Hand-over after the visit to a supplier of gripping equipment. They sell to machine builders, who bolt these parts onto small robots and then run many different grippers on one arm. They want a hand-worked quick changer with a safety latch: one half stays on the wrist, the other on the gripper. It also has to pass four separate air lines at 6 bar.

**Use.** One fitter changes the gripper without tools, about ten times a day, pushing with no more than 150 N. It must hold without air or power, and a single snag or a 150 N knock on anything that sticks out must not open or break it. It may go together one way round only. The gripper must return to within 0.1 mm at the joint. Builders buy extra gripper halves later, so any must fit any wrist half. Indoors, dry, ordinary factory air.

**Loads.** 5 kg moving payload. Static: 200 N pull, 30 N·m bending, 50 N·m torque.

**Size.** Bodies no wider than the 50 mm wrist adapter. At most 32 mm added to the arm's reach, nothing further than 65 mm from the centre line, under 200 g in all.

**Fits to.**
- Both sides: three M4 or M5 screws on a 40 mm circle.
- Wrist adapter: 20 mm centring spigot, and a 3 mm dowel 17 mm from the centre.
- Gripper: 4 mm dowels at the centre and on the 40 mm circle; small grippers use four M3 screws on 33.4 x 15 mm.
- Air: M5 fittings in the rim, up to 8 mm across flats.
- An optional electrical module needs a flat 23 mm from the centre on each half.

**Volume and cost.** 1,000 sets a year. It's a premium product: a dropped gripper costs more than the changer, but the price still gets compared. We're a turning and milling shop. There is no money for moulds or casting dies, though small press tools are fine, and every extra clamping of a part hurts.

The designer's answer:

**What the joint has to hold**

1. **Loads.** Air pushes the halves apart, so the seals' size matters. With four 10 mm seal bores, 6 bar gives 4 × 78.5 mm² × 0.6 MPa = 188 N. With 5 kg hanging (49 N), the joint sees 237 N in normal work, and 389 N with the 200 N static pull. Torque of 50 N·m, shared by three points 20 mm out, is 833 N each. Bending of 30 N·m puts up to about 1,000 N on the worst point, as an estimate.

**Where lock, air and screws share 50 mm**

2. **Three studs outside, air inside.** I weigh three layouts.
   - A locking ring round the outside loses. The 7 mm heads of M4 screws on the 40 mm circle already reach 47 mm, which leaves 1.5 mm a side for a ring.
   - A central ball lock pushes the air outward. A 10 mm seal bore with a 2 mm wall sits 18 mm out, so the lock shrinks to 26 mm across and still needs separate torque pins.
   - Three necked studs on the 40 mm circle, between the mounting screws, carry pull, bending and torque, and leave the middle free for air. This wins.

   Three studs at 120° and four spigots on a 12 mm square match in one position only.

3. **A keyhole plate as the lock.** A 2 mm plate turns 20° on a central hub. Stud heads of 7.46 mm pass its 8 mm holes, then the 5.1 mm necks slide into 5.7 mm slots. The knob, 37.5 mm out, moves 13 mm. The plate is hardened 420 stainless, because the studs slide on it under load.

**Clamping that survives wear**

4. **A spring in the stack.** A rigid pinch gets its whole force from a few hundredths of stretch, and wear of the same size removes it. I put a coned ring of 0.6 mm spring steel, 30.7 x 28.2 mm, between the hub's flange and the plate. A locking tool lifts the plate 0.18 mm of the 0.20 mm available. I estimate 195 N open, 395 N locked and 275 N after 0.1 mm of wear, still above 237 N. The ring is made here, to suit the 28 mm journal and 31 mm flange.

5. **Ramps that end before the stop.** A 6° ramp under each keyhole draws the tool in. If the locked studs stayed on the slope, the clamp force would keep pushing the lever open against friction alone, and vibration could let it creep. The ramps therefore end 3° early and the locked studs bear on flat, ground steel.

6. **Hand force.** With greasy friction as bad as 0.24, the knob needs 395 × (20 × tan 19.5° + 15.3 × 0.24) / (37.5 − 14 × 0.24) = 124 N.

7. **Bronze under the spring.** A 0.3 mm thrust washer, keyed to the hub, lets the plate turn on flat bronze instead of on the spring's edge.

**Locating without jamming**

8. **Short lands.** Each stud guides only at the mouth of its bore, with 0.04 mm of play; beyond that the head tapers and the bore is undercut, so a tilted tool comes off freely. The land overlaps by 0.9 mm, so torque presses 833 / (7.46 × 0.9) = 124 MPa on the 7075 body. The stud's neck, round its M4 thread, bends at 833 × 3.35 / 8.1 = 345 MPa, or about 700 MPa at its notched root, against a yield of some 1,300 MPa at 50 HRC.

**Stopping an accidental opening**

9. **A separate latch.** A detent ball and friction resist with only about 40 N at the knob when the grease is good, less than the 150 N knock. So a sprung block on the rim drops a 2.5 mm pin 3 mm into a notch in the plate. At 150 N on the knob the pin carries 150 × 37.5 / 23.5 = 239 N, or 49 MPa in shear and 239 × 1.5 / 1.53 = 234 MPa in bending, low for a pin at 60 HRC. The spring gives 5 to 7.5 N. The detent only marks the two ends of the swing.

**Air across the joint**

10. **Spigots with radial seals.** Face seals would leak when bending opens the seat; O-rings round a spigot keep sealing. Each 8 x 1.2 ring fills a 1.0 mm gap, a 17% squeeze. The tool's cross drillings lie behind the rings, which never rub over their edges. A second ring seals each shank in the wrist body and locks the spigot behind the hub. Hoses stay on the M5 fittings in both rims; there are no cables.

**Making**

- Bodies: 7075-T6, turned, bored from both faces, drilled round the rim on one indexing fixture, hard anodised. Four clampings each.
- Lever plate: laser-cut, milled, hardened, ground.
- Hub: 17-4 PH bar bought aged, turned and milled.
- Studs: 420, turned and tapped soft, hardened, ground in one plunge.
- Clamp spring: cut from annealed strip, dished, trimmed, then hardened.
- Thrust washer: laser-cut hard bronze, lapped to grades 0.005 mm apart.
- Spigots and knob halves: turned acetal, as there is no mould. Knob pin: turned 303, knurled.
- Latch block: 6061-T6, milled. Latch post: turned 420. Latch spring: coiled 304 wire.
- Bought: dowels, O-rings, screws, M4 ball plunger, graded stud shims.

**Assembly and service**

1. Press the clocking pin and spigots into the hub; fit the O-rings.
2. Lay the hub face down; add clamp spring, washer, and the greased plate with its knob.
3. Press the stop and guide pins into the wrist body, set it on the hub and tighten the M5 screw from behind.
4. Screw in the ball plunger until it meets the plate and back it off an eighth of a turn. Tighten the set screw against the clocking pin.
5. Slide on the latch block with its lock pin, then fit spring and post.
6. Lay shims in the tool body, press in the studs and screw them from behind.
7. The washer of step 2 and the shims of step 6 are chosen beforehand on master gauges, so that the halves interchange.

Regrease every 1,000 changes. With the lever open, holes in the plate reach the mounting screws.

**Check against the brief**

- Width 50 mm: met, 50 mm. Added reach 32 mm: met, 15 + 2.3 + 10 = 27.3 mm.
- 65 mm from centre: met, 58.8 mm with the latch pulled.
- 200 g: about 180 g estimated; to be weighed.
- Screws, spigot, dowels: met, with M5 threads that pass M4, 20 H7, 3 H7 at 17 mm, two 4 H7, and M3 on 33.4 x 15 mm. Air fittings: met, but one of 8 mm across flats beside the latch has under 1 mm to spare. Module: both flats are met at 23 mm, but they have no fixing holes, and the plate's rim stands 2 mm out past the wrist half's flat; the buyer's module drawing must settle the holes and any cut in the rim.
- One way round; holds without air or power: met.
- Return within 0.1 mm: met when new, 0.04 mm of nominal play, or 0.055 mm at the top of H7, plus the stud's grinding tolerance. What wear adds must be measured.
- Any half fits any half: to be tested. The gauges match the clamping heights, at a cost in labour, but the stud patterns must also agree within the 0.04 mm of play, so position tolerances must be set.
- 5 kg with 6 bar: to be tested. Hanging straight it holds, 237 N against an estimated 395 N, or 275 N when worn, which leaves 7.6 m/s² for moves. With the arm level, the seat opens at (395 − 188) × 15.2 mm = 3.1 N·m, so a 5 kg gripper centred more than 64 mm in front of it (27 mm when worn) tips slightly, and fast moves bring that on sooner. The spring must clamp harder within the 150 N at the knob, or the buyer must limit overhang and acceleration.
- 200 N pull: to be tested. At 389 N with air, a weaker or worn spring lets the seat open by up to about 0.1 mm. The spring must be made stronger, unless the buyer confirms that air is off during the pull.
- 30 N·m: to be tested. The spring goes flat and the parts carry it by form; the root of the hub's flange is estimated at 565 MPa. The latch post's 420 bar, with a yield of 600 MPa, would leave too little for the part that keeps the gripper on the arm, so the hub is cut from 17-4 PH bar aged to a yield of at least 1,000 MPa, which gives 1,000 / 565 = 1.8 but is dearer to buy and slower to cut.
- 50 N·m: to be tested. The bearing pressure at the adapter's 3 mm dowel is 2,940 N / (3 × 3.7 mm) = 265 MPa, and the stud screws must stay tight.
- 150 N hand force: 124 N calculated; to be tested.
- Single snag: met, as opening takes a pull on the latch and a push on the knob.
- 150 N knock: the lock pin holds the lever. On the latch tip, the post's 3 mm thread relief sees about 256 MPa if its shoulder stays tight, against a yield of 600 MPa; the tightening torque must be worked out, then tested.
- Four lines at 6 bar: to be leak tested. The spigots' ends partly cover the tool's cross drillings, which costs some flow.
- Ten changes a day: wear to be tested; regreasing falls due every 100 working days. The lock has no dust seal, so the faces need wiping.
- Indoors, dry, factory air: met. Most metal is anodised, stainless or blackened, the few bare steel parts suit dry air, and the seals are NBR.
- One fitter, no tools: met, but opening takes both hands until the pin clears its notch.
- Cost: not costed; to be priced at 1,000 sets a year before release.

design.py (build123d, millimetres) builds the pieces and their assembly, and ends with product, the parts list, where each made piece names the folder of its shop programs.

FILE: design.py
"""Manual robot tool changer, 50 mm, with four air channels and a sprung safety latch.

Each half is built about its own centre line, with z toward the other half. Angles run
anticlockwise on the mating face; z = 0 is the face of the half's aluminium body.
"""

import math

from build123d import *


# Edges, holes and threads
EDGE = 0.3  # chamfer round a face
MOUTH = 0.2  # chamfer at the mouth of a hole
LEAD_IN = 0.4  # chamfer where a part is put into another
RING_LEAD, RING_LEAD_ANGLE = 0.5, 30  # chamfer that eases an O-ring into its bore
DRILL_POINT = 140
PITCH = {3: 0.5, 4: 0.7, 5: 0.8}  # ISO metric coarse
CORE = {d: round(d - p, 1) for d, p in PITCH.items()}

# Both bodies
BODY_D = 50
MODULE_FLAT, MODULE_ANGLE = 23, 270  # seat for an electrical module
CIRCLE_R = 20  # studs and mounting holes
STUD_ANGLES, MOUNT_ANGLES = (0, 120, 240), (60, 180, 300)  # on the robot half
TOOL_STUD_ANGLES = tuple(180 - a for a in STUD_ANGLES)
TOOL_MOUNT_ANGLES = tuple(180 - a for a in MOUNT_ANGLES)
MOUNT_THREAD = 5  # tapped M5 for a screw from behind; the core passes an M4 from the front
MOUNT_BORE_D, MOUNT_BORE_DEPTH = 8, 4.5  # for the head of an ISO 4762 M4
PORT_ANGLES, PORT_FLAT = (40, 140, 220, 320), 24.5
PORT_THREAD, PORT_DEPTH, PORT_DRILLED = 5, 6, 7.5  # M5 x 0.8 air port, ISO 16030, for fittings up to 8 across flats
CROSS_D = 2.5  # drilling from a port to its air bore
AIR_PITCH = 12

# Robot body
ROBOT_T, ROBOT_PORT_Z = 15, -7.8
ROBOT_CROSS_DEPTH = 15
STUD_BORE_D, STUD_BORE_DEPTH = 7.53, 10  # left unmasked, the hard anodising closes them to 7.5 H7; they locate the tool and carry its torque
STUD_BORE_LAND, UNDERCUT_D, UNDERCUT_W = 1.5, 7.8, 4  # only the mouth guides, so that a tilted tool doesn't jam
HUB_SEAT_D, HUB_SEAT_DEPTH = 28, 2  # H7
GLAND_D, GLAND_DEPTH = 8, 2.5  # squeezes the shank's O-ring by 17%
AIR_WAY_D, AIR_WAY_DEPTH = 6.2, 7.5  # under the hub seat
PILOT_D, PILOT_DEPTH = 20, 2  # H7 centring recess for the wrist adapter
INDEX_D, INDEX_DEPTH, INDEX_R, INDEX_ANGLE = 3, 4, 17, 270  # H7 for the adapter's ISO 8734 dowel
HUB_SCREW_D, HUB_SCREW_L, HUB_SCREW_SEAT = 5, 10, -6.5
HUB_SCREW_CLEAR, HUB_SCREW_BORE = 5.5, 9
SET_SCREW_D, SET_SCREW_ANGLE, SET_SCREW_Z = 5, 100, -5.5
SET_SCREW_L, SET_SCREW_TAPPED, SET_SCREW_DRILLED = 12, 11, 12.4  # the hole ends at the clocking pin, which so stays backed

# Pins: each is pressed home onto the flat floor of its hole
PIN_D, PIN_L, PIN_HOLE_D = 2.5, 8, 2.48  # ISO 8734
PIN_LEAD, PIN_LEAD_ANGLE = {2.5: 0.4, 3: 0.5}, 15  # ISO 8734: length of the lead at each end
STOP_R, STOP_ANGLE = 18, 80
STOP_HOLE_DEPTH = 6
CLOCK_R, CLOCK_L = 11.8, 10  # clocks the hub; the set screw takes up its play
CLOCK_HOLE_D, CLOCK_HOLE_DEPTH = 2.53, 8.5  # a slip fit in the body

# Detent: a ball plunger, screwed in from the wrist face until it meets the plate and backed off an eighth of a turn
DETENT_ANGLE, DIMPLE_D = 200, 2
PLUNGER_Z = -0.1
PLUNGER_WAY_D, PLUNGER_WAY_DEPTH = 4.5, 6

# Lever plate
PLATE_T, PLATE_EDGE = 2, 0.4
PLATE_STROKE = 0.2  # from where the clamp spring holds it on the body until that spring is flat
SWING = 20  # clockwise from open to locked
PLATE_BORE_D = 28  # H7
POCKET_D, POCKET_FLOOR, POCKET_BLEND = 31.2, 1.3, 0.1  # for thrust washer and clamp spring, under the hub's flange
LEVER_ANGLE, LEVER_R, LEVER_WAIST_R, EYE_D = 190, 37.5, 6.5, 16
EYE_HOLE_D = 9
KEYHOLE_D, KEYHOLE_W, KEYHOLE_OVERRUN = 8, 5.7, 0.5
KEYHOLE_LEAD = 0.5  # chamfer under the wide end, which catches a stud that isn't quite home
RAMP_SLOPE, RAMP_W, RAMP_START = 6, 8.4, 4  # under the flanks of each keyhole
RAMP_DWELL = 3  # the ramp ends so far before the locked stud, which bears on the ground underside
ACCESS_D = 8  # over the mounting holes while the lever is open
STOP_SLOT_W = 2.8
NOTCH_W, NOTCH_FLOOR = 3, 21.3

# Knob
KNOB_D, KNOB_T, KNOB_LAND = 16, 4, 1.2
KNOB_FACE_D, KNOB_DISH = 12.4, 0.2
SLEEVE_D, SLEEVE_L = 8.7, 0.9  # centres it in the eye
SOCKET_D, SOCKET_DEPTH = 5, 3.5
KNOB_PIN_D, KNOB_PIN_L = 5.06, 7  # knurled, and pressed into both halves

# Clamp spring: a disc spring with its outer edge on the thrust washer. It is drawn unloaded, so its inner edge stands into the hub's flange
CLAMP_D, CLAMP_BORE, CLAMP_T = 30.7, 28.2, 0.6
CLAMP_SLOPE, CLAMP_EDGE = 15, 0.1  # its edges are tumbled round

# Hub and air spigots
FLANGE_D, FLANGE_T = 31, 1.6  # the tool half seats on its face
JOURNAL_D = 27.95
WASHER_BORE, WASHER_T = 28.2, 0.3  # bronze thrust washer between clamp spring and plate
CLAMP_Z = POCKET_FLOOR + WASHER_T
FLANGE_Z = CLAMP_Z + CLAMP_T + PLATE_STROKE
HUB_TOP = FLANGE_Z + FLANGE_T
HUB_PIN_DEPTH = 3
KEYWAY_R, KEYWAY_W, KEYWAY_L = 13.5, 2.5, 4  # in the journal, between the studs
TAB_W = 2.35  # the washer's tabs keep it from turning, so that the spring's edges never rub
SPIGOT_D, SPIGOT_H, SPIGOT_NOSE = 9.8, 4, 0.6
SPIGOT_BORE, SPIGOT_MOUTH = 4, 0.5
GROOVE_D, GROOVE_W, GROOVE_Z = 8, 1.5, 0.8  # the tool's bore squeezes its O-ring by 17%
SHANK_HOLE_D, SHANK_D, SHANK_L, SHANK_BORE = 6, 6.06, 10, 3  # press fit
SHANK_GROOVE_D, SHANK_GROOVE_Z = 5, -HUB_TOP - HUB_SEAT_DEPTH  # its O-ring also locks the spigot behind the hub
SPIGOT_RING = (8, 1.2)  # bore and cord
SHANK_RING = (5, 1.8)

# Latch block: x runs outward from its nose
LATCH_ANGLE, LATCH_NOSE = 20, 28
LATCH_IN, LATCH_OUT = 3, 1  # from where the lock pin rides on the plate's rim
LATCH_L, LATCH_FRONT = 29.5, 3.4
LATCH_BACK = 0.5 - ROBOT_T  # clear of a wrist adapter that is wider than the body
NOSE_T, NOSE_L, NOSE_BLEND, NOSE_TAPER = 8, 9, 1.5, 0.5
PADS_T, PAD_CORNER, PAD_EDGE = 12, 3.5, 0.2
FORK_W, FORK_ROOT = 4, 8.3
GRIP_W, GRIP_L, GRIP_DEPTH = 1.7, 11, 0.5
GRIP_X, GRIP_Z, GRIP_PITCH, GRIP_COUNT = 17.2, -2.8, 3.3, 4
LABEL_W, LABEL_L, LABEL_DEPTH = 4.5, 17.5, 0.5
LABEL_X, LABEL_Z = 19.5, -11.2
LOCK_PIN_Z, POST_Z, GUIDE_Z = 0.7, -6, -12
LOCK_HOLE_DEPTH = PIN_L - (LATCH_NOSE - BODY_D / 2)

# Latch guides and spring
PIN_WAY_W, PIN_WAY_DEPTH, PIN_WAY_END = 2.7, 0.7, 21.5  # groove in the body for the lock pin
GUIDE_D, GUIDE_L, GUIDE_CLEAR = 3, 16, 3.1  # ISO 8734
GUIDE_HOLE_D, GUIDE_HOLE_DEPTH = 2.98, 6
POST_BORE_D, POST_D = 6, 5.96
POST_SEAT, POST_L = 24, 26
POST_THREAD, POST_THREAD_L, POST_CENTRE = 4, 7.8, 1.6
POST_RELIEF_D, POST_RELIEF_W = 3, 1.5
POST_TAPPED, POST_DRILLED = 9.9, 11.1  # from the rim
POST_HEAD_D, POST_HEAD_T = 9, 4
POST_KEY, POST_KEY_DEPTH, POST_KEY_DRILLED = 3, 2.5, 3.2  # for an ISO 2936 key
SPRING_BORE_D, SPRING_FLOOR = 7.8, 10
POST_PROUD = POST_SEAT + POST_L - LATCH_NOSE
HEAD_BORE_D, HEAD_FLOOR = 9.2, POST_PROUD - LATCH_OUT  # its floor stops the pull
LATCH_SPRING = dict(wire=0.6, outer=7.5, active_coils=6, free_length=24, fitted_length=POST_PROUD - SPRING_FLOOR)  # 5 to 7.5 N

# Tool body
TOOL_T, TOOL_PORT_Z = 10, -5.3
RECESS_D, RECESS_DEPTH, RECESS_BLEND = 31.4, 1.7, 0.3
TOOL_FACE = HUB_TOP - RECESS_DEPTH  # over the robot body when coupled, clear of the lifted plate
AIR_BORE_D, AIR_BORE_DEPTH = 10, 8.5  # H8
TOOL_CROSS_Z, TOOL_CROSS_DEPTH = -6.1, 13
CENTRE_D = 4  # H7 for the gripper's ISO 8734 dowel
TOOL_INDEX_D, TOOL_INDEX_DEPTH, TOOL_INDEX_ANGLE = 4, 6, 90  # H7 on the stud circle, for a second dowel that clocks the gripper and carries its torque
SMALL_THREAD, SMALL_X, SMALL_Y = 3, 33.4, 15
STUD_SEAT_D, STUD_SEAT_REAMED = 7.5, 3.5  # H7
SEAT_FLOOR_D, STUD_SEAT_DEPTH = 7.3, 4
STUD_SCREW_D, STUD_SCREW_L, STUD_SCREW_SEAT = 4, 10, -5.8
STUD_SCREW_CLEAR, STUD_SCREW_BORE = 4.5, 7.5

# The lock. The ramps ride up on the studs' flat shoulders and lift the plate off the body, against the clamp spring,
# which seats the tool and follows the wear of every face between. A moment that opens the seat presses the spring flat and is carried by form.
# The travel left to flat is set on master gauges, so that any tool half fits any robot half:
# the robot half by its thrust washer and each stud by its shim, both graded in steps of 0.005.
# Plate, washer, spring, journal and studs run in NLGI 2 molybdenum grease, renewed every 1000 changes
LIFT = 0.18  # of the plate, when a tool is locked
SHIM_D, SHIM_BORE, SHIM_T = 7, 4.5, 0.2

# Stud
STUD_L, STUD_TIP_D, STUD_TAPER_Z = 10.4, 5.7, 7.3
STUD_D, LAND_Z, CROWN_D = 7.46, 3.5, 7.2  # a short land locates, and the head falls away beyond it
NECK_D, NECK_ROOT, COLLAR_Z = 5.1, 0.25, -0.3
SHOULDER_Z, SHOULDER_EDGE = TOOL_FACE - LIFT, 0.2
FOOT_D, FOOT_Z = 7.52, SHIM_T - STUD_SEAT_DEPTH  # pressed into its seat
FOOT_END_D, FOOT_LEAD = 6.9, 1  # the lead-in also clears what the reamer leaves

# Bought screws
CAP_HEAD = {4: (7, 4, 3, 2.2), 5: (8.5, 5, 4, 2.75)}  # ISO 4762: head diameter and height, key, depth of the socket
SET_SCREW_KEY, SET_SCREW_SOCKET, DOG_D, DOG_L = 2.5, 3, 3.5, 2.5  # ISO 4028

# Bought ball plunger
BALL_PLUNGER_D = 4  # thread, M
BALL_PLUNGER_L = 9  # body length, without the nose
BALL_PLUNGER_NOSE = 2.5  # ball diameter
BALL_PLUNGER_S = 0.8  # stroke; the nose stands out as far
BALL_PLUNGER_SLOT = 0.6  # screwdriver slot's width; 0 with a hexagon socket
BALL_PLUNGER_HEX = 0  # hexagon socket across flats; 0 with a slot
BALL_PLUNGER_DEEP = 0.7  # depth of the slot or socket

ROBOT_AT, ROBOT_YAW = (-49.5, -28.5, BODY_D / 2), -41
TOOL_AT = (0, 0, MODULE_FLAT)
APPROACH = 30

UP = (Align.CENTER, Align.CENTER, Align.MIN)


def polar(r, angle):
    return r * math.cos(math.radians(angle)), r * math.sin(math.radians(angle))


def on_circle(r, angles, z=0):
    return [(*polar(r, a), z) for a in angles]


def air_places(z=0):
    return [(x * AIR_PITCH / 2, y * AIR_PITCH / 2, z) for x, y in ((1, 1), (-1, 1), (-1, -1), (1, -1))]


def small_places():
    return [(x * SMALL_X / 2, y * SMALL_Y / 2, 0) for x, y in ((1, 1), (-1, 1), (-1, -1), (1, -1))]


def radial(angle, r, z):
    """A place on the rim, with its z pointing outward."""
    return Rot(0, 0, angle) * Pos(r, 0, z) * Rot(0, 90, 0)


def from_behind(x, y, z):
    return Pos(x, y, z) * Rot(180, 0, 0)


def turned(points):
    """The half section of a round part, as (radius, z)."""
    with BuildSketch(Plane.XZ) as half:
        Polygon(*points, align=None)
    return half.sketch


def stepped_hole(*steps, mouth=MOUTH, lead=45, point=None):
    """A hole down from z = 0, as steps of (diameter, depth), with a chamfer at its mouth and a flat floor or a drill's point."""
    r, wide = steps[0][0] / 2, mouth * math.tan(math.radians(lead))
    points = [(0, 1), (r + wide, 1), (r + wide, 0), (r, -mouth)] if mouth else [(0, 0), (r, 0)]
    for (d, depth), (next_d, _) in zip(steps, steps[1:]):
        points += [(d / 2, -depth), (next_d / 2, -depth)]
    d, depth = steps[-1]
    points += [(d / 2, -depth), (0, -depth - (d / 2 / math.tan(math.radians(point / 2)) if point else 0))]
    with BuildPart(mode=Mode.PRIVATE) as hole:
        revolve(turned(points), Axis.Z)
    return hole.part


def cut(places, hole):
    with Locations(*places):
        add(hole, mode=Mode.SUBTRACT)


def body_outline():
    with BuildSketch() as outline:
        Circle(BODY_D / 2)
        for r, angle in [(MODULE_FLAT, MODULE_ANGLE)] + [(PORT_FLAT, a) for a in PORT_ANGLES]:
            with Locations(polar(r, angle)):
                Rectangle(5, BODY_D / 2, rotation=angle, align=(Align.MIN, Align.CENTER), mode=Mode.SUBTRACT)
    return outline.sketch


def rims(part):
    faces = part.faces().filter_by(Plane.XY).sort_by(Axis.Z)
    return faces[0].outer_wire().edges() + faces[-1].outer_wire().edges()


def air_port():
    return stepped_hole((PORT_THREAD, PORT_DEPTH), (CORE[PORT_THREAD], PORT_DRILLED), point=DRILL_POINT)


def pin_way():
    with BuildSketch() as groove:
        with Locations(polar(BODY_D / 2, LATCH_ANGLE)):
            SlotCenterToCenter(BODY_D - 2 * PIN_WAY_END, PIN_WAY_W, rotation=LATCH_ANGLE)
    return groove.sketch


def make_robot_body():
    rim = BODY_D / 2
    with BuildPart() as body:
        extrude(body_outline(), -ROBOT_T)
        chamfer(rims(body), EDGE)
        # Mating face
        cut([(0, 0, 0)], stepped_hole((HUB_SEAT_D, HUB_SEAT_DEPTH), (HUB_SCREW_CLEAR, ROBOT_T), mouth=EDGE))
        cut(air_places(-HUB_SEAT_DEPTH), stepped_hole((GLAND_D, GLAND_DEPTH), (AIR_WAY_D, AIR_WAY_DEPTH), mouth=RING_LEAD, lead=RING_LEAD_ANGLE, point=DRILL_POINT))
        cut(on_circle(CIRCLE_R, STUD_ANGLES), stepped_hole((STUD_BORE_D, STUD_BORE_LAND), (UNDERCUT_D, STUD_BORE_LAND + UNDERCUT_W), (STUD_BORE_D, STUD_BORE_DEPTH), mouth=EDGE))
        cut(on_circle(CIRCLE_R, MOUNT_ANGLES), stepped_hole((MOUNT_BORE_D, MOUNT_BORE_DEPTH), (MOUNT_THREAD, ROBOT_T)))
        cut(on_circle(STOP_R, [STOP_ANGLE]), stepped_hole((PIN_HOLE_D, STOP_HOLE_DEPTH), mouth=EDGE))
        cut(on_circle(CLOCK_R, [SET_SCREW_ANGLE], -HUB_SEAT_DEPTH), stepped_hole((CLOCK_HOLE_D, CLOCK_HOLE_DEPTH), point=DRILL_POINT))
        cut(on_circle(CIRCLE_R, [DETENT_ANGLE]), stepped_hole((BALL_PLUNGER_D, ROBOT_T), mouth=0))
        extrude(pin_way(), -PIN_WAY_DEPTH, mode=Mode.SUBTRACT)
        # Wrist face
        cut([from_behind(0, 0, -ROBOT_T)], stepped_hole((PILOT_D, PILOT_DEPTH), (HUB_SCREW_BORE, ROBOT_T + HUB_SCREW_SEAT), mouth=LEAD_IN))
        cut([from_behind(*polar(INDEX_R, INDEX_ANGLE), -ROBOT_T)], stepped_hole((INDEX_D, INDEX_DEPTH), mouth=EDGE, point=DRILL_POINT))
        cut([from_behind(*polar(CIRCLE_R, DETENT_ANGLE), -ROBOT_T)], stepped_hole((PLUNGER_WAY_D, PLUNGER_WAY_DEPTH), mouth=EDGE, point=DRILL_POINT))
        # Rim
        ports = [radial(a, PORT_FLAT, ROBOT_PORT_Z) for a in PORT_ANGLES]
        cut(ports, air_port())
        cut(ports, stepped_hole((CROSS_D, ROBOT_CROSS_DEPTH), mouth=0, point=DRILL_POINT))
        cut([radial(SET_SCREW_ANGLE, rim, SET_SCREW_Z)], stepped_hole((SET_SCREW_D, SET_SCREW_TAPPED), (CORE[SET_SCREW_D], SET_SCREW_DRILLED), mouth=EDGE, point=DRILL_POINT))
        cut([radial(LATCH_ANGLE, rim, POST_Z)], stepped_hole((POST_BORE_D, rim - POST_SEAT), (POST_THREAD, POST_TAPPED), (CORE[POST_THREAD], POST_DRILLED), mouth=EDGE, point=DRILL_POINT))
        cut([radial(LATCH_ANGLE, rim, GUIDE_Z)], stepped_hole((GUIDE_HOLE_D, GUIDE_HOLE_DEPTH), mouth=EDGE))
    return body.part


def make_tool_body():
    with BuildPart() as body:
        extrude(body_outline(), -TOOL_T)
        chamfer(rims(body), EDGE)
        # Mating face
        cut([(0, 0, 0)], stepped_hole((RECESS_D, RECESS_DEPTH), mouth=0))
        fillet(body.faces().filter_by(Plane.XY).sort_by(Axis.Z)[1].edges(), RECESS_BLEND)
        cut([(0, 0, -RECESS_DEPTH)], stepped_hole((CENTRE_D, TOOL_T)))
        cut(air_places(-RECESS_DEPTH), stepped_hole((AIR_BORE_D, AIR_BORE_DEPTH - RECESS_DEPTH), mouth=RING_LEAD, lead=RING_LEAD_ANGLE))
        cut(on_circle(CIRCLE_R, TOOL_MOUNT_ANGLES), stepped_hole((MOUNT_BORE_D, MOUNT_BORE_DEPTH), (MOUNT_THREAD, TOOL_T), mouth=0))
        cut(on_circle(CIRCLE_R, TOOL_STUD_ANGLES), stepped_hole((STUD_SEAT_D, STUD_SEAT_REAMED), (SEAT_FLOOR_D, STUD_SEAT_DEPTH), (STUD_SCREW_CLEAR, TOOL_T)))
        cut(small_places(), stepped_hole((SMALL_THREAD, TOOL_T)))
        # Gripper face
        cut([from_behind(*p) for p in on_circle(CIRCLE_R, TOOL_STUD_ANGLES, -TOOL_T)], stepped_hole((STUD_SCREW_BORE, TOOL_T + STUD_SCREW_SEAT)))
        cut([from_behind(0, 0, -TOOL_T)], stepped_hole((CENTRE_D, TOOL_T / 2), mouth=EDGE))
        cut([from_behind(*polar(CIRCLE_R, TOOL_INDEX_ANGLE), -TOOL_T)], stepped_hole((TOOL_INDEX_D, TOOL_INDEX_DEPTH), mouth=EDGE, point=DRILL_POINT))
        # Rim: the cross drillings come out behind the spigots' O-rings
        cut([radial(a, PORT_FLAT, TOOL_PORT_Z) for a in PORT_ANGLES], air_port())
        cut([radial(a, PORT_FLAT, TOOL_CROSS_Z) for a in PORT_ANGLES], stepped_hole((CROSS_D, TOOL_CROSS_DEPTH), mouth=0, point=DRILL_POINT))
    return body.part


def lever_waist():
    """Centre of the arc that touches both the disc and the eye, with the lever along x."""
    to_disc, to_eye = BODY_D / 2 + LEVER_WAIST_R, EYE_D / 2 + LEVER_WAIST_R
    x = (to_disc**2 - to_eye**2 + LEVER_R**2) / (2 * LEVER_R)
    return x, math.sqrt(to_disc**2 - x**2)


def plate_outline():
    x, y = lever_waist()
    with BuildSketch() as outline:
        Polygon((0, 0), (x, -y), (LEVER_R, 0), (x, y), align=None)
        with Locations((x, y), (x, -y)):
            Circle(LEVER_WAIST_R, mode=Mode.SUBTRACT)
        Circle(BODY_D / 2)
        with Locations((LEVER_R, 0)):
            Circle(EYE_D / 2)
    return outline.sketch.rotate(Axis.Z, LEVER_ANGLE)


def stop_slot():
    """Its ends meet the stop pin when the lever is open and when it is locked."""
    slack = math.degrees((STOP_SLOT_W - PIN_D) / 2 / STOP_R)
    with BuildSketch() as slot:
        SlotArc(Edge.make_circle(STOP_R, start_angle=STOP_ANGLE + slack, end_angle=STOP_ANGLE + SWING - slack), STOP_SLOT_W)
    return slot.sketch


def notch():
    """It comes to the lock pin when the lever is locked."""
    with BuildSketch() as gap:
        with Locations(polar(NOTCH_FLOOR, LATCH_ANGLE + SWING)):
            Rectangle(BODY_D / 2, NOTCH_W, rotation=LATCH_ANGLE + SWING, align=(Align.MIN, Align.CENTER))
    return gap.sketch


def keyhole():
    """One keyhole, with its wide end on x."""
    with BuildSketch() as hole:
        with Locations((CIRCLE_R, 0)):
            Circle(KEYHOLE_D / 2)
        SlotArc(Edge.make_circle(CIRCLE_R, start_angle=0, end_angle=SWING + KEYHOLE_OVERRUN), KEYHOLE_W)
    return hole.sketch


def keyhole_ramp():
    """The room under one keyhole, whose wide end lies on x. It shallows toward the narrow end, and so draws the stud in."""
    crest = SWING - RAMP_DWELL
    with BuildSketch(Plane.XZ) as section:
        with Locations((CIRCLE_R, 0)):
            Rectangle(RAMP_W, 1, align=(Align.CENTER, Align.MAX))
    with BuildPart(mode=Mode.PRIVATE) as track:
        revolve(section.sketch.rotate(Axis.Z, RAMP_START), Axis.Z, SWING - RAMP_START)
    return track.part.rotate(Axis((0, 0, 0), (*polar(1, crest), 0)), -RAMP_SLOPE)


def make_lever_plate():
    with BuildPart() as plate:
        extrude(plate_outline(), PLATE_T)
        chamfer(plate.faces().sort_by(Axis.Z)[-1].edges(), PLATE_EDGE)
        with BuildSketch():
            with Locations(*on_circle(CIRCLE_R, MOUNT_ANGLES)):
                Circle(ACCESS_D / 2)
            add([keyhole().rotate(Axis.Z, a) for a in STUD_ANGLES])
            add(stop_slot())
        extrude(amount=PLATE_T, mode=Mode.SUBTRACT)
        chamfer([e for w in plate.faces().sort_by(Axis.Z)[-1].inner_wires() for e in w.edges()], MOUTH)
        with BuildSketch():
            add(notch())
            with Locations(polar(LEVER_R, LEVER_ANGLE)):
                Circle(EYE_HOLE_D / 2)
        extrude(amount=PLATE_T, mode=Mode.SUBTRACT)
        cut([(0, 0, PLATE_T)], stepped_hole((POCKET_D, PLATE_T - POCKET_FLOOR), mouth=0))
        fillet(plate.faces().filter_by(Plane.XY).sort_by(Axis.Z)[1].edges(), POCKET_BLEND)
        cut([(0, 0, POCKET_FLOOR)], stepped_hole((PLATE_BORE_D, POCKET_FLOOR)))
        # Underside: lead-in and ramp of each keyhole, and a dimple for the detent ball at each end of the swing
        cut([from_behind(*p) for p in on_circle(CIRCLE_R, STUD_ANGLES)], stepped_hole((KEYHOLE_D, PLATE_T / 2), mouth=KEYHOLE_LEAD))
        cut([Rot(0, 0, a) for a in STUD_ANGLES], keyhole_ramp())
        with Locations(*on_circle(CIRCLE_R, (DETENT_ANGLE, DETENT_ANGLE + SWING))):
            Cone(DIMPLE_D / 2, 0, DIMPLE_D / 2, align=UP, mode=Mode.SUBTRACT)
    return plate.part


def knob_button():
    """Half section of a knob half: round edge, dished face."""
    with BuildSketch(Plane.XZ) as half:
        with BuildLine():
            Polyline((0, KNOB_T - KNOB_DISH), (0, 0), (KNOB_D / 2, 0), (KNOB_D / 2, KNOB_LAND))
            TangentArc((KNOB_D / 2, KNOB_LAND), (KNOB_FACE_D / 2, KNOB_T), tangent=(0, 1))
            TangentArc((0, KNOB_T - KNOB_DISH), (KNOB_FACE_D / 2, KNOB_T), tangent=(1, 0))
        make_face()
    return half.sketch


def make_knob_half():
    r = SLEEVE_D / 2
    with BuildPart() as knob:
        revolve(knob_button(), Axis.Z)
        revolve(turned([(0, 0), (0, -SLEEVE_L), (r - EDGE, -SLEEVE_L), (r, EDGE - SLEEVE_L), (r, 0)]), Axis.Z)
        cut([from_behind(0, 0, -SLEEVE_L)], stepped_hole((SOCKET_D, SOCKET_DEPTH), mouth=EDGE))
    return knob.part


def make_knob_pin():
    r = KNOB_PIN_D / 2
    with BuildPart() as pin:
        revolve(turned([(0, 0), (r - MOUTH, 0), (r, 2 * MOUTH), (r, KNOB_PIN_L - 2 * MOUTH), (r - MOUTH, KNOB_PIN_L), (0, KNOB_PIN_L)]), Axis.Z)
    return pin.part


def keys(width):
    """The journal's keyways, or the washer's tabs that slide in them."""
    with BuildSketch() as slots:
        for a in MOUNT_ANGLES:
            SlotCenterPoint(polar(JOURNAL_D / 2, a), polar(KEYWAY_R, a), width)
    return slots.sketch


def make_hub():
    r, flange, foot = JOURNAL_D / 2, FLANGE_D / 2, -HUB_SEAT_DEPTH
    with BuildPart() as hub:
        revolve(turned([(0, foot), (r, foot), (r, FLANGE_Z), (flange, FLANGE_Z), (flange, HUB_TOP - EDGE), (flange - EDGE, HUB_TOP), (0, HUB_TOP)]), Axis.Z)
        extrude(Plane.XY.offset(foot) * keys(KEYWAY_W), KEYWAY_L, mode=Mode.SUBTRACT)
        chamfer(hub.faces().sort_by(Axis.Z)[0].edges(), EDGE)
        cut([(0, 0, HUB_TOP)], stepped_hole((HUB_SCREW_D, HUB_TOP - foot), mouth=0))
        cut(air_places(HUB_TOP), stepped_hole((SHANK_HOLE_D, HUB_TOP - foot), mouth=EDGE))
        cut([from_behind(*polar(CLOCK_R, SET_SCREW_ANGLE), foot)], stepped_hole((PIN_HOLE_D, HUB_PIN_DEPTH), mouth=EDGE))
    return hub.part


def washer_outline():
    with BuildSketch() as outline:
        Circle(FLANGE_D / 2)
        Circle(WASHER_BORE / 2, mode=Mode.SUBTRACT)
        add(keys(TAB_W))
        Circle(FLANGE_D / 2, mode=Mode.INTERSECT)
    return outline.sketch


def make_thrust_washer():
    with BuildPart() as washer:
        extrude(washer_outline(), WASHER_T)
    return washer.part


def clamp_section():
    """Half section of the clamp spring, with its outer edge on z = 0."""
    width, slope = (CLAMP_D - CLAMP_BORE) / 2, math.radians(CLAMP_SLOPE)
    rise, upright = width * math.tan(slope), CLAMP_T / math.cos(slope)
    with BuildSketch() as cone:
        Polygon((0, rise), (width, 0), (width, upright), (0, rise + upright), align=None)
        fillet(cone.vertices(), CLAMP_EDGE)
    return Plane.XZ * Pos(CLAMP_BORE / 2, -cone.sketch.bounding_box().min.Y) * cone.sketch


def make_clamp_spring():
    with BuildPart() as spring:
        revolve(clamp_section(), Axis.Z)
    return spring.part


def make_stud_shim():
    with BuildPart() as shim:
        Cylinder(SHIM_D / 2, SHIM_T, align=UP)
        Hole(SHIM_BORE / 2)
    return shim.part


def make_air_spigot():
    r, shank, root, waist = SPIGOT_D / 2, SHANK_D / 2, GROOVE_D / 2, SHANK_GROOVE_D / 2
    with BuildPart() as spigot:
        revolve(turned([(0, -SHANK_L), (shank - LEAD_IN, -SHANK_L), (shank, 2 * LEAD_IN - SHANK_L),
                        (shank, SHANK_GROOVE_Z - GLAND_DEPTH), (waist, SHANK_GROOVE_Z - GLAND_DEPTH), (waist, SHANK_GROOVE_Z), (shank, SHANK_GROOVE_Z), (shank, 0),
                        (r, 0), (r, GROOVE_Z), (root, GROOVE_Z), (root, GROOVE_Z + GROOVE_W), (r, GROOVE_Z + GROOVE_W), (r, SPIGOT_H), (0, SPIGOT_H)]), Axis.Z)
        fillet(spigot.faces().sort_by(Axis.Z)[-1].edges(), SPIGOT_NOSE)
        cut([(0, 0, SPIGOT_H)], stepped_hole((SPIGOT_BORE, SPIGOT_H - GROOVE_Z), mouth=SPIGOT_MOUTH, point=DRILL_POINT))
        Hole(SHANK_BORE / 2)
    return spigot.part


def make_stud():
    head, neck, foot = STUD_D / 2, NECK_D / 2, FOOT_D / 2
    with BuildPart() as stud:
        revolve(turned([(0, FOOT_Z), (FOOT_END_D / 2, FOOT_Z), (foot, FOOT_Z + FOOT_LEAD), (foot, COLLAR_Z), (neck, COLLAR_Z), (neck, SHOULDER_Z),
                        (head, SHOULDER_Z), (head, LAND_Z), (CROWN_D / 2, STUD_TAPER_Z), (STUD_TIP_D / 2, STUD_L), (0, STUD_L)]), Axis.Z)
        fillet(stud.edges().filter_by(GeomType.CIRCLE).filter_by(lambda e: abs(e.radius - neck) < 0.01), NECK_ROOT)
        fillet(stud.edges().filter_by(GeomType.CIRCLE).filter_by(lambda e: abs(e.radius - head) < 0.01).sort_by(Axis.Z)[0], SHOULDER_EDGE)
        cut([(0, 0, STUD_L)], stepped_hole((STUD_SCREW_D, STUD_L - FOOT_Z), mouth=LEAD_IN))
    return stud.part


def grip_places():
    return [(GRIP_X + k * GRIP_PITCH, GRIP_Z) for k in range(GRIP_COUNT)]


def latch_side():
    """The block as seen on a finger pad: x outward, y along the changer's centre line."""
    with BuildSketch() as side:
        Polygon((0, LATCH_BACK), (LATCH_L, LATCH_BACK), (LATCH_L, LATCH_FRONT), (NOSE_L, LATCH_FRONT), (0, LATCH_FRONT - NOSE_TAPER), align=None)
        fillet(side.vertices().group_by(Axis.X)[-1].sort_by(Axis.Y)[0], PAD_CORNER)
    return side.sketch


def make_latch_block():
    with BuildPart() as block:
        extrude(Plane.XZ * latch_side(), PADS_T / 2, both=True)
        # The nose steps down from the finger pads, and a slot forks them
        with BuildSketch() as plan:
            with Locations((NOSE_L / 2 - 1, NOSE_T / 2 + 2), (NOSE_L / 2 - 1, -NOSE_T / 2 - 2)):
                Rectangle(NOSE_L + 2, 4)
            fillet(plan.vertices(), NOSE_BLEND)
            with Locations((LATCH_L, 0)):
                SlotCenterToCenter(2 * (LATCH_L - FORK_ROOT), FORK_W)
        extrude(amount=-LATCH_BACK, both=True, mode=Mode.SUBTRACT)
        pads = block.faces().filter_by(Plane.XZ).group_by(Axis.Y)
        chamfer(pads[0].edges() + pads[-1].edges() + block.faces().sort_by(Axis.X)[0].edges(), PAD_EDGE)
        # Finger grooves and the label field
        for way in (1, -1):
            pad = Plane.XZ.offset(way * PADS_T / 2)
            with BuildSketch(pad):
                with Locations(*grip_places()):
                    SlotOverall(GRIP_L, GRIP_W, rotation=90)
            extrude(amount=-way * GRIP_DEPTH, mode=Mode.SUBTRACT)
            with BuildSketch(pad):
                with Locations((LABEL_X, LABEL_Z)):
                    SlotOverall(LABEL_L, LABEL_W)
            extrude(amount=-way * LABEL_DEPTH, mode=Mode.SUBTRACT)
        cut([radial(180, 0, POST_Z)], stepped_hole((POST_BORE_D, SPRING_FLOOR), mouth=EDGE))
        cut([radial(180, 0, GUIDE_Z)], stepped_hole((GUIDE_CLEAR, FORK_ROOT), mouth=EDGE))
        cut([radial(180, 0, LOCK_PIN_Z)], stepped_hole((PIN_HOLE_D, LOCK_HOLE_DEPTH), mouth=EDGE))
        cut([radial(0, LATCH_L, POST_Z)], stepped_hole((HEAD_BORE_D, LATCH_L - HEAD_FLOOR), (SPRING_BORE_D, LATCH_L - SPRING_FLOOR), mouth=0))
    return block.part


def hexagon(across, z):
    with BuildSketch(Plane.XY.offset(z)) as socket:
        RegularPolygon(across / 2, 6, major_radius=False)
    return socket.sketch


def make_latch_post():
    r, head, thread, relief, top = POST_D / 2, POST_HEAD_D / 2, POST_THREAD / 2, POST_RELIEF_D / 2, POST_L + POST_HEAD_T
    with BuildPart() as post:
        revolve(turned([(0, POST_CENTRE / 2 - POST_THREAD_L), (POST_CENTRE / 2, -POST_THREAD_L), (relief, -POST_THREAD_L), (thread, thread - relief - POST_THREAD_L), (thread, -POST_RELIEF_W), (relief, -POST_RELIEF_W), (relief, 0),
                        (r - MOUTH, 0), (r, MOUTH), (r, POST_L), (head, POST_L), (head, top - LEAD_IN), (head - LEAD_IN, top), (0, top)]), Axis.Z)
        cut([(0, 0, top)], stepped_hole((POST_KEY, POST_KEY_DRILLED), mouth=0, point=DRILL_POINT))
        extrude(hexagon(POST_KEY, top), -POST_KEY_DEPTH, mode=Mode.SUBTRACT)
    return post.part


def coil(wire, outer, fitted_length, **_):
    with BuildPart() as spring:
        Cylinder(outer / 2, fitted_length, align=UP)
        Hole(outer / 2 - wire)
    return spring.part


def make_latch_spring():
    return coil(**LATCH_SPRING)


def make_ball_plunger_body():
    r = BALL_PLUNGER_NOSE / 2
    lip = 0.12 * r
    mouth = math.sqrt(r * r - max(0, r - BALL_PLUNGER_S - lip) ** 2) + 0.02
    with BuildPart() as body:
        with Locations((0, 0, -BALL_PLUNGER_L / 2)):
            Cylinder(BALL_PLUNGER_D / 2, BALL_PLUNGER_L)
        chamfer(body.edges().filter_by(GeomType.CIRCLE), 0.08 * BALL_PLUNGER_D)
        with Locations((0, 0, -lip / 2)):
            Cylinder(mouth, lip, mode=Mode.SUBTRACT)  # rolled in, keeps the ball
        with Locations((0, 0, -lip - 0.3 * BALL_PLUNGER_L)):
            Cylinder(r + 0.05, 0.6 * BALL_PLUNGER_L, mode=Mode.SUBTRACT)  # room for the spring
        if BALL_PLUNGER_SLOT:
            with Locations((0, 0, BALL_PLUNGER_DEEP / 2 - BALL_PLUNGER_L)):
                Box(2 * BALL_PLUNGER_D, BALL_PLUNGER_SLOT, BALL_PLUNGER_DEEP, mode=Mode.SUBTRACT)
        else:
            with BuildSketch(Plane.XY.offset(-BALL_PLUNGER_L)):
                RegularPolygon(BALL_PLUNGER_HEX / 2, 6, major_radius=False)
            extrude(amount=BALL_PLUNGER_DEEP, mode=Mode.SUBTRACT)
    return body.part


def make_ball_plunger_ball():
    with BuildPart() as ball:
        with Locations((0, 0, BALL_PLUNGER_S - BALL_PLUNGER_NOSE / 2)):
            Sphere(BALL_PLUNGER_NOSE / 2)
    return ball.part


def make_dowel(d, length):
    r, lead = d / 2, PIN_LEAD[d]
    end = r - lead * math.tan(math.radians(PIN_LEAD_ANGLE))
    with BuildPart() as pin:
        revolve(turned([(0, 0), (end, 0), (r, lead), (r, length - lead), (end, length), (0, length)]), Axis.Z)
    return pin.part


def make_o_ring(bore, cord):
    with BuildPart() as ring:
        Torus((bore + cord) / 2, cord / 2)
    return ring.part


def make_cap_screw(d, length):
    head_d, head_t, key, socket = CAP_HEAD[d]
    c = d / 10
    with BuildPart() as screw:
        revolve(turned([(0, -length), (d / 2 - c, -length), (d / 2, c - length), (d / 2, 0), (head_d / 2, 0), (head_d / 2, head_t - c), (head_d / 2 - c, head_t), (0, head_t)]), Axis.Z)
        extrude(hexagon(key, head_t), -socket, mode=Mode.SUBTRACT)
    return screw.part


def make_set_screw():
    r, dog = SET_SCREW_D / 2, DOG_D / 2
    with BuildPart() as screw:
        revolve(turned([(0, -SET_SCREW_L), (dog, -SET_SCREW_L), (dog, DOG_L - SET_SCREW_L), (r, r - dog + DOG_L - SET_SCREW_L), (r, -LEAD_IN), (r - LEAD_IN, 0), (0, 0)]), Axis.Z)
        extrude(hexagon(SET_SCREW_KEY, 0), -SET_SCREW_SOCKET, mode=Mode.SUBTRACT)
    return screw.part

if __name__ == "__main__":
    reach = LATCH_NOSE + LATCH_L
    roll = LATCH_ANGLE + math.degrees(math.asin(BODY_D / 2 / math.hypot(reach, PADS_T / 2)) - math.atan2(PADS_T / 2, reach))
    robot = Pos(ROBOT_AT) * Rot(0, 0, ROBOT_YAW) * Rot(90, 0, 0) * Rot(0, 0, -roll)
    tool = Pos(TOOL_AT) * Rot(90, 0, 0)
    latch = robot * Rot(0, 0, LATCH_ANGLE) * Pos(LATCH_NOSE, 0, 0)
    knob = robot * Pos(*polar(LEVER_R, LEVER_ANGLE), 0)
    detent = robot * Pos(*polar(CIRCLE_R, DETENT_ANGLE), 0)
    latch_spring_seat = robot * radial(LATCH_ANGLE, LATCH_NOSE + SPRING_FLOOR, POST_Z)
    set_screw_seat = robot * radial(SET_SCREW_ANGLE, CLOCK_R + PIN_D / 2 + SET_SCREW_L, SET_SCREW_Z)
    ball_z = DIMPLE_D / 2 - BALL_PLUNGER_NOSE / math.sqrt(2)  # in the 90 degree dimple
    ball_in = PLUNGER_Z + BALL_PLUNGER_S - BALL_PLUNGER_NOSE / 2 - ball_z

    spigot, stud, pin, knob_half = make_air_spigot(), make_stud(), make_dowel(PIN_D, PIN_L), make_knob_half()
    spigot_ring, shank_ring = make_o_ring(*SPIGOT_RING), make_o_ring(*SHANK_RING)
    stud_screw, stud_shim = make_cap_screw(STUD_SCREW_D, STUD_SCREW_L), make_stud_shim()

    assembly = Compound(children=[
        robot * make_robot_body(),  # Robot body-1
        robot * Pos(*polar(STOP_R, STOP_ANGLE), -STOP_HOLE_DEPTH) * pin,  # Stop pin-1
        robot * radial(LATCH_ANGLE, BODY_D / 2 - GUIDE_HOLE_DEPTH, GUIDE_Z) * make_dowel(GUIDE_D, GUIDE_L),  # Guide pin-1
        detent * Pos(0, 0, PLUNGER_Z) * make_ball_plunger_body(),  # Detent plunger-1
        detent * Pos(0, 0, PLUNGER_Z - ball_in) * make_ball_plunger_ball(),  # Detent ball-1
        *[robot * Pos(p) * shank_ring for p in air_places(-HUB_SEAT_DEPTH - GLAND_DEPTH / 2)],  # Shank O-ring
        robot * make_lever_plate(),  # Lever plate-1
        knob * Pos(0, 0, PLATE_T) * knob_half,  # Knob half-1
        knob * from_behind(0, 0, 0) * knob_half,  # Knob half-2
        knob * Pos(0, 0, SLEEVE_L - SOCKET_DEPTH) * make_knob_pin(),  # Knob pin-1
        robot * make_hub(),  # Hub-1
        robot * Pos(0, 0, POCKET_FLOOR) * make_thrust_washer(),  # Thrust washer-1
        robot * Pos(0, 0, CLAMP_Z) * make_clamp_spring(),  # Clamp spring-1
        robot * Pos(*polar(CLOCK_R, SET_SCREW_ANGLE), HUB_PIN_DEPTH - HUB_SEAT_DEPTH - CLOCK_L) * make_dowel(PIN_D, CLOCK_L),  # Clocking pin-1
        *[robot * Pos(p) * spigot for p in air_places(HUB_TOP)],  # Air spigot
        *[robot * Pos(p) * spigot_ring for p in air_places(HUB_TOP + GROOVE_Z + GROOVE_W / 2)],  # Spigot O-ring
        robot * from_behind(0, 0, HUB_SCREW_SEAT) * make_cap_screw(HUB_SCREW_D, HUB_SCREW_L),  # Hub screw-1
        set_screw_seat * make_set_screw(),  # Set screw-1
        latch * make_latch_block(),  # Latch block-1
        robot * radial(LATCH_ANGLE, BODY_D / 2, LOCK_PIN_Z) * pin,  # Lock pin-1
        latch_spring_seat * make_latch_spring(),  # Latch spring-1
        robot * radial(LATCH_ANGLE, POST_SEAT, POST_Z) * make_latch_post(),  # Latch post-1
        tool * make_tool_body(),  # Tool body-1
        *[tool * Pos(p) * stud_shim for p in on_circle(CIRCLE_R, TOOL_STUD_ANGLES, -STUD_SEAT_DEPTH)],  # Stud shim
        *[tool * Pos(p) * stud for p in on_circle(CIRCLE_R, TOOL_STUD_ANGLES)],  # Stud
        *[tool * from_behind(*p) * stud_screw for p in on_circle(CIRCLE_R, TOOL_STUD_ANGLES, STUD_SCREW_SEAT)],  # Stud screw
    ])

    def point(frame, x=0, y=0, z=0):
        return tuple((frame * Pos(x, y, z)).position)

    def way(frame, x=0, y=0, z=0):
        return tuple((frame * Pos(x, y, z)).position - frame.position)

    def copies(name, count):
        return [f"{name}-{k + 1}" for k in range(count)]

    axis, back, outward, tool_axis = way(robot, z=1), way(robot, z=-1), way(latch, x=1), way(tool, z=1)

    seated = tool * Rot(0, 180, 0) * Pos(0, 0, -TOOL_FACE)
    turn = (seated * robot.inverse()).wrapped.Transformation().GetRotation()
    swing_axis, swing = (Vector(turn.X(), turn.Y(), turn.Z()) / turn.W()).normalized(), math.degrees(2 * math.acos(abs(turn.W())))
    way_over = seated.position - robot.position
    push = way_over.dot(swing_axis) / Vector(tool_axis).dot(swing_axis)
    chord = way_over - Vector(tool_axis) * push
    pivot = robot.position + chord / 2 + swing_axis.cross(chord) / (2 * math.tan(math.radians(swing / 2)))
    coupled = {"couple.turn": swing, "couple.slide": push, "lever": SWING, "lift": LIFT}

    def dowel(d, length):
        return {"bought": f"hardened dowel pin {d} m6 x {length}, steel, ISO 8734", "material": "hardened steel, 60 HRC", "finish": "ground steel"}

    def post_thread(male, place=Pos()):
        return [{"male": male, "d": POST_THREAD, "pitch": PITCH[POST_THREAD], "from": point(place, z=-POST_RELIEF_W), "to": point(place, z=-POST_THREAD_L)}]

    plunger = f"ball plunger M{BALL_PLUNGER_D} x {BALL_PLUNGER_L}, slot, steel, 4 to 9 N"

    # The changer is worked by hand and passes only air: it has no drive, supply, cable or sensor.
    product = {
        "name": "Manual robot tool changer, 50 mm, with safety latch",
        "yearly": 1000,
        "pieces": {
            "Robot body": {"folder": "robot_body", "material": "aluminium 7075-T6", "finish": "#7f7c68 anodised aluminium", "threads": post_thread(False, radial(LATCH_ANGLE, POST_SEAT, POST_Z))},
            "Tool body": {"folder": "tool_body", "material": "aluminium 7075-T6", "finish": "#7f7c68 anodised aluminium"},
            "Lever plate": {"folder": "lever_plate", "material": "stainless steel 420", "finish": "stainless steel"},
            "Knob half": {"folder": "knob_half", "material": "acetal (POM)", "finish": "#0a4bd0 plastic"},
            "Knob pin": {"folder": "knob_pin", "material": "stainless steel 303", "finish": "stainless steel"},
            # The hub is cut from bar that is sold aged (1.4542 +P1070, yield 1000 MPa), the latch post from bar that is sold quenched and tempered (1.4021 +QT800, yield 600 MPa)
            "Hub": {"folder": "hub", "material": "stainless steel 17-4 PH", "finish": "stainless steel"},
            "Thrust washer": {"folder": "thrust_washer", "material": "phosphor bronze", "finish": "bronze"},
            # The clamp spring's strip is bought annealed (C75S +A), and hardened once it is dished
            "Clamp spring": {"folder": "clamp_spring", "material": "spring steel", "finish": "blackened steel", "flexible": True},
            "Air spigot": {"folder": "air_spigot", "material": "acetal (POM)", "finish": "#0a4bd0 plastic"},
            "Stud": {"folder": "stud", "material": "stainless steel 420", "finish": "polished stainless steel"},
            "Latch block": {"folder": "latch_block", "material": "aluminium 6061-T6", "finish": "#cfc8a8 anodised aluminium"},
            "Latch post": {"folder": "latch_post", "material": "stainless steel 420", "finish": "polished stainless steel", "threads": post_thread(True)},
            "Latch spring": {"folder": "latch_spring", "material": "stainless steel 304", "finish": "stainless steel"},
            "Detent plunger": {"bought": plunger, "material": "mild steel", "finish": "blackened steel", "grams": 0.67,
                               "threads": [{"male": True, "d": BALL_PLUNGER_D, "pitch": PITCH[BALL_PLUNGER_D], "from": [0, 0, -BALL_PLUNGER_L], "to": [0, 0, 0]}]},
            "Detent ball": {"bought": plunger, "material": "hardened steel", "finish": "hardened steel", "grams": 0.064},
            "Stud shim": {"bought": f"precision shim ring {SHIM_BORE} x {SHIM_D} x {SHIM_T}, hardened steel, graded in steps of 0.005", "material": "hardened steel", "finish": "ground steel"},
            "Stop pin": dowel(PIN_D, PIN_L),
            "Clocking pin": dowel(PIN_D, CLOCK_L),
            "Lock pin": dowel(PIN_D, PIN_L),
            "Guide pin": dowel(GUIDE_D, GUIDE_L),
            "Spigot O-ring": {"bought": "ORING {}x{}".format(*SPIGOT_RING), "material": "rubber NBR", "finish": "black rubber"},
            "Shank O-ring": {"bought": "ORING {}x{}".format(*SHANK_RING), "material": "rubber NBR", "finish": "black rubber"},
            "Hub screw": {"bought": f"ISO4762 M{HUB_SCREW_D}x{HUB_SCREW_L}", "finish": "blackened steel"},
            "Set screw": {"bought": f"set screw M{SET_SCREW_D} x {SET_SCREW_L}, dog point, hexagon socket {SET_SCREW_KEY}, ISO 4028", "material": "steel 45H", "finish": "blackened steel",
                          "threads": [{"male": True, "d": SET_SCREW_D, "pitch": PITCH[SET_SCREW_D], "from": [0, 0, 0], "to": [0, 0, DOG_L - SET_SCREW_L]}]},
            "Stud screw": {"bought": f"ISO4762 M{STUD_SCREW_D}x{STUD_SCREW_L}", "finish": "blackened steel"},
        },
        "bodies": {
            "tool half": ["Tool body-1", *copies("Stud shim", 3), *copies("Stud", 3), *copies("Stud screw", 3)],
            "robot half": ["Robot body-1", "Stop pin-1", "Guide pin-1", "Detent plunger-1", "Hub-1", "Clamp spring-1", "Clocking pin-1", "Hub screw-1", "Set screw-1", "Latch spring-1", "Latch post-1",
                           *copies("Air spigot", 4), *copies("Spigot O-ring", 4), *copies("Shank O-ring", 4)],
            "washer": ["Thrust washer-1"],
            "lever": ["Lever plate-1", *copies("Knob half", 2), "Knob pin-1"],
            "latch": ["Latch block-1", "Lock pin-1"],
            "detent": ["Detent ball-1"],
        },
        # All five screws, the plunger and the latch post also go in with medium thread locker
        "joins": [
            ["Stop pin-1", "Robot body-1", "press"],
            ["Guide pin-1", "Robot body-1", "press"],
            ["Clocking pin-1", "Hub-1", "press"],
            ["Lock pin-1", "Latch block-1", "press"],
            *[[name, "Knob pin-1", "press"] for name in copies("Knob half", 2)],
            *[[name, "Hub-1", "press"] for name in copies("Air spigot", 4)],
            *[[name, "Tool body-1", "press"] for name in copies("Stud", 3)],
        ],
        "joints": [
            # Plate and thrust washer rise together on the journal as the ramps climb the studs; only the plate turns
            {"name": "lift", "type": "slide", "on": "robot half", "moves": "washer", "at": point(robot, z=POCKET_FLOOR), "axis": axis, "range": [0, PLATE_STROKE]},
            {"name": "lever", "type": "hinge", "on": "washer", "moves": "lever", "at": point(robot), "axis": back, "range": [0, SWING], "holds_by": ["Detent ball-1", "Lever plate-1"]},
            # Its spring holds the lock pin on the plate's rim, and drives it into the notch once the lever is home
            {"name": "latch", "type": "slide", "on": "robot half", "moves": "latch", "at": point(latch, z=POST_Z), "axis": outward, "range": [-LATCH_IN, LATCH_OUT], "after": {"lever": SWING}},
            {"name": "detent", "type": "slide", "on": "robot half", "moves": "detent", "at": point(detent, z=ball_z), "axis": axis, "range": [ball_in - BALL_PLUNGER_S, 0]},
            {"name": "couple", "type": "turn-slide", "on": "tool half", "moves": "robot half", "at": tuple(pivot), "axis": tool_axis, "about": tuple(swing_axis), "range": {"slide": [0, push + APPROACH], "turn": [0, swing]}, "comes_out": True, "lifted": True},
        ],
        "stops": [
            {"joint": "lift", "at": 0, "between": ["Lever plate-1", "Robot body-1"]},
            {"joint": "lever", "at": 0, "between": ["Lever plate-1", "Stop pin-1"]},
            {"joint": "lever", "at": SWING, "between": ["Lever plate-1", "Stop pin-1"]},
            {"joint": "latch", "at": -LATCH_IN, "between": ["Latch block-1", "Robot body-1"]},
            {"joint": "latch", "at": LATCH_OUT, "between": ["Latch block-1", "Latch post-1"]},
        ],
        "followers": [{"joint": "detent", "between": ["Detent ball-1", "Lever plate-1"], "toward": 1}],
        "springs": [
            {"copy": "Clamp spring-1", "from": ["washer", point(robot, CLAMP_D / 2, z=CLAMP_Z)], "to": ["robot half", point(robot, CLAMP_BORE / 2, z=FLANGE_Z)]},
            {"copy": "Latch spring-1", "from": ["latch", point(latch_spring_seat)], "to": ["robot half", point(latch_spring_seat, z=LATCH_SPRING["fitted_length"])]},
        ],
        "order": [
            {"put": ["Hub-1"]},
            {"put": ["Clocking pin-1"], "from": back, "travel": 10},
            {"put": copies("Air spigot", 4), "from": axis, "travel": 15},
            {"put": copies("Spigot O-ring", 4), "from": axis, "travel": 10},
            # From here the hub lies face down, and its journal pilots spring, washer, plate and body in turn
            {"put": copies("Shank O-ring", 4), "from": back, "travel": 10},
            {"put": ["Clamp spring-1"], "from": back, "travel": 20},
            {"put": ["Thrust washer-1"], "from": back, "travel": 20},
            {"group": "lever", "steps": [
                {"put": ["Knob half-2"]},
                {"put": ["Knob pin-1"], "from": axis, "travel": 10},
                {"put": ["Lever plate-1"], "from": axis, "travel": 10},
                {"put": ["Knob half-1"], "from": axis, "travel": 10},
            ]},
            {"put": ["@lever"], "from": back, "travel": 20},
            {"group": "body", "steps": [
                {"put": ["Robot body-1"]},
                {"put": ["Stop pin-1"], "from": axis, "travel": 15},
                {"put": ["Guide pin-1"], "from": outward, "travel": 15},
            ]},
            {"put": ["@body"], "from": back, "travel": 20},
            {"put": ["Hub screw-1"], "from": back, "travel": 25},
            {"put": ["Detent plunger-1", "Detent ball-1"], "from": back, "travel": 20},
            {"put": ["Set screw-1"], "from": way(set_screw_seat, z=1), "travel": 20},
            {"group": "latch", "steps": [
                {"put": ["Latch block-1"]},
                {"put": ["Lock pin-1"], "from": way(latch, x=-1), "travel": 10},
            ]},
            {"put": ["@latch"], "from": outward, "travel": 15},
            {"put": ["Latch spring-1"], "from": outward, "travel": 25},
            {"put": ["Latch post-1"], "from": outward, "travel": 45},
            {"group": "tool half", "steps": [
                {"put": ["Tool body-1"]},
                {"put": copies("Stud shim", 3), "from": tool_axis, "travel": 10},
                {"put": copies("Stud", 3), "from": tool_axis, "travel": 10},
                {"put": copies("Stud screw", 3), "from": way(tool, z=-1), "travel": 20},
            ]},
            {"put": ["@tool half"], "from": [0, 0, 1], "travel": 55},
        ],
        "show": [
            {"move": {"couple.slide": push + APPROACH, "couple.turn": swing * 0.7}, "seconds": 1},
            {"move": {"couple.turn": swing}, "seconds": 0.6},
            {"move": {"couple.slide": push}, "seconds": 0.9},  # studs and spigots enter
            {"move": {"lever": SWING / 2, "lift": LIFT}, "seconds": 0.4},  # the ramps draw the studs in and load the clamp spring
            {"move": {"lever": SWING}, "seconds": 0.4},
            {"move": {"latch": -LATCH_IN}, "seconds": 0.3},  # the lock pin snaps into the notch
            {"move": {"latch": -LATCH_IN}, "seconds": 0.5},
            {"move": {"latch": LATCH_OUT}, "seconds": 0.5},
            {"move": {"lever": SWING / 2}, "seconds": 0.3},
            {"move": {"lever": 0, "lift": 0}, "seconds": 0.4},
            {"move": {"latch": 0, "couple.slide": push + APPROACH}, "seconds": 0.9},
        ],
        "part_of": "robot arm",
        "tools": [{"on": "Tool body-1", "at": point(tool, z=-TOOL_T), "payload_kg": 5}],
        "spec": {
            "grams": 180,
            "mates": [["Robot body-1", "PCD 40"], ["Tool body-1", "PCD 40"], ["Robot body-1", "M5"], ["Tool body-1", "M5"]],
            "loads": [
                {"joint": "lever", "newtons": 150},  # a hand's full force on the knob
                {"on": "Latch block-1", "newtons": 150, "way": way(latch, y=-1), "at": point(latch, LATCH_L, PADS_T / 2, POST_Z)},  # a knock on its tip
                {"on": "Lever plate-1", "newtons": 390, "way": axis},  # 200 N of pull, and 6 bar on the four spigots
                {"on": "Stud-1", "newtons": 1000, "way": tool_axis},  # 30 N m of bending
                {"on": "Stud-2", "newtons": 830, "way": [0, 0, 1], "at": point(tool, *polar(CIRCLE_R, TOOL_STUD_ANGLES[1]), LAND_Z)},  # 50 N m of torque
            ],
            "flows": [{"of": "air", "bar": 6, "bore": CROSS_D, "open": coupled,
                       "in": point(seated, *polar(PORT_FLAT - 1, a), ROBOT_PORT_Z), "out": point(tool, *polar(PORT_FLAT - 1, 180 - a), TOOL_PORT_Z)} for a in PORT_ANGLES],
        },
    }
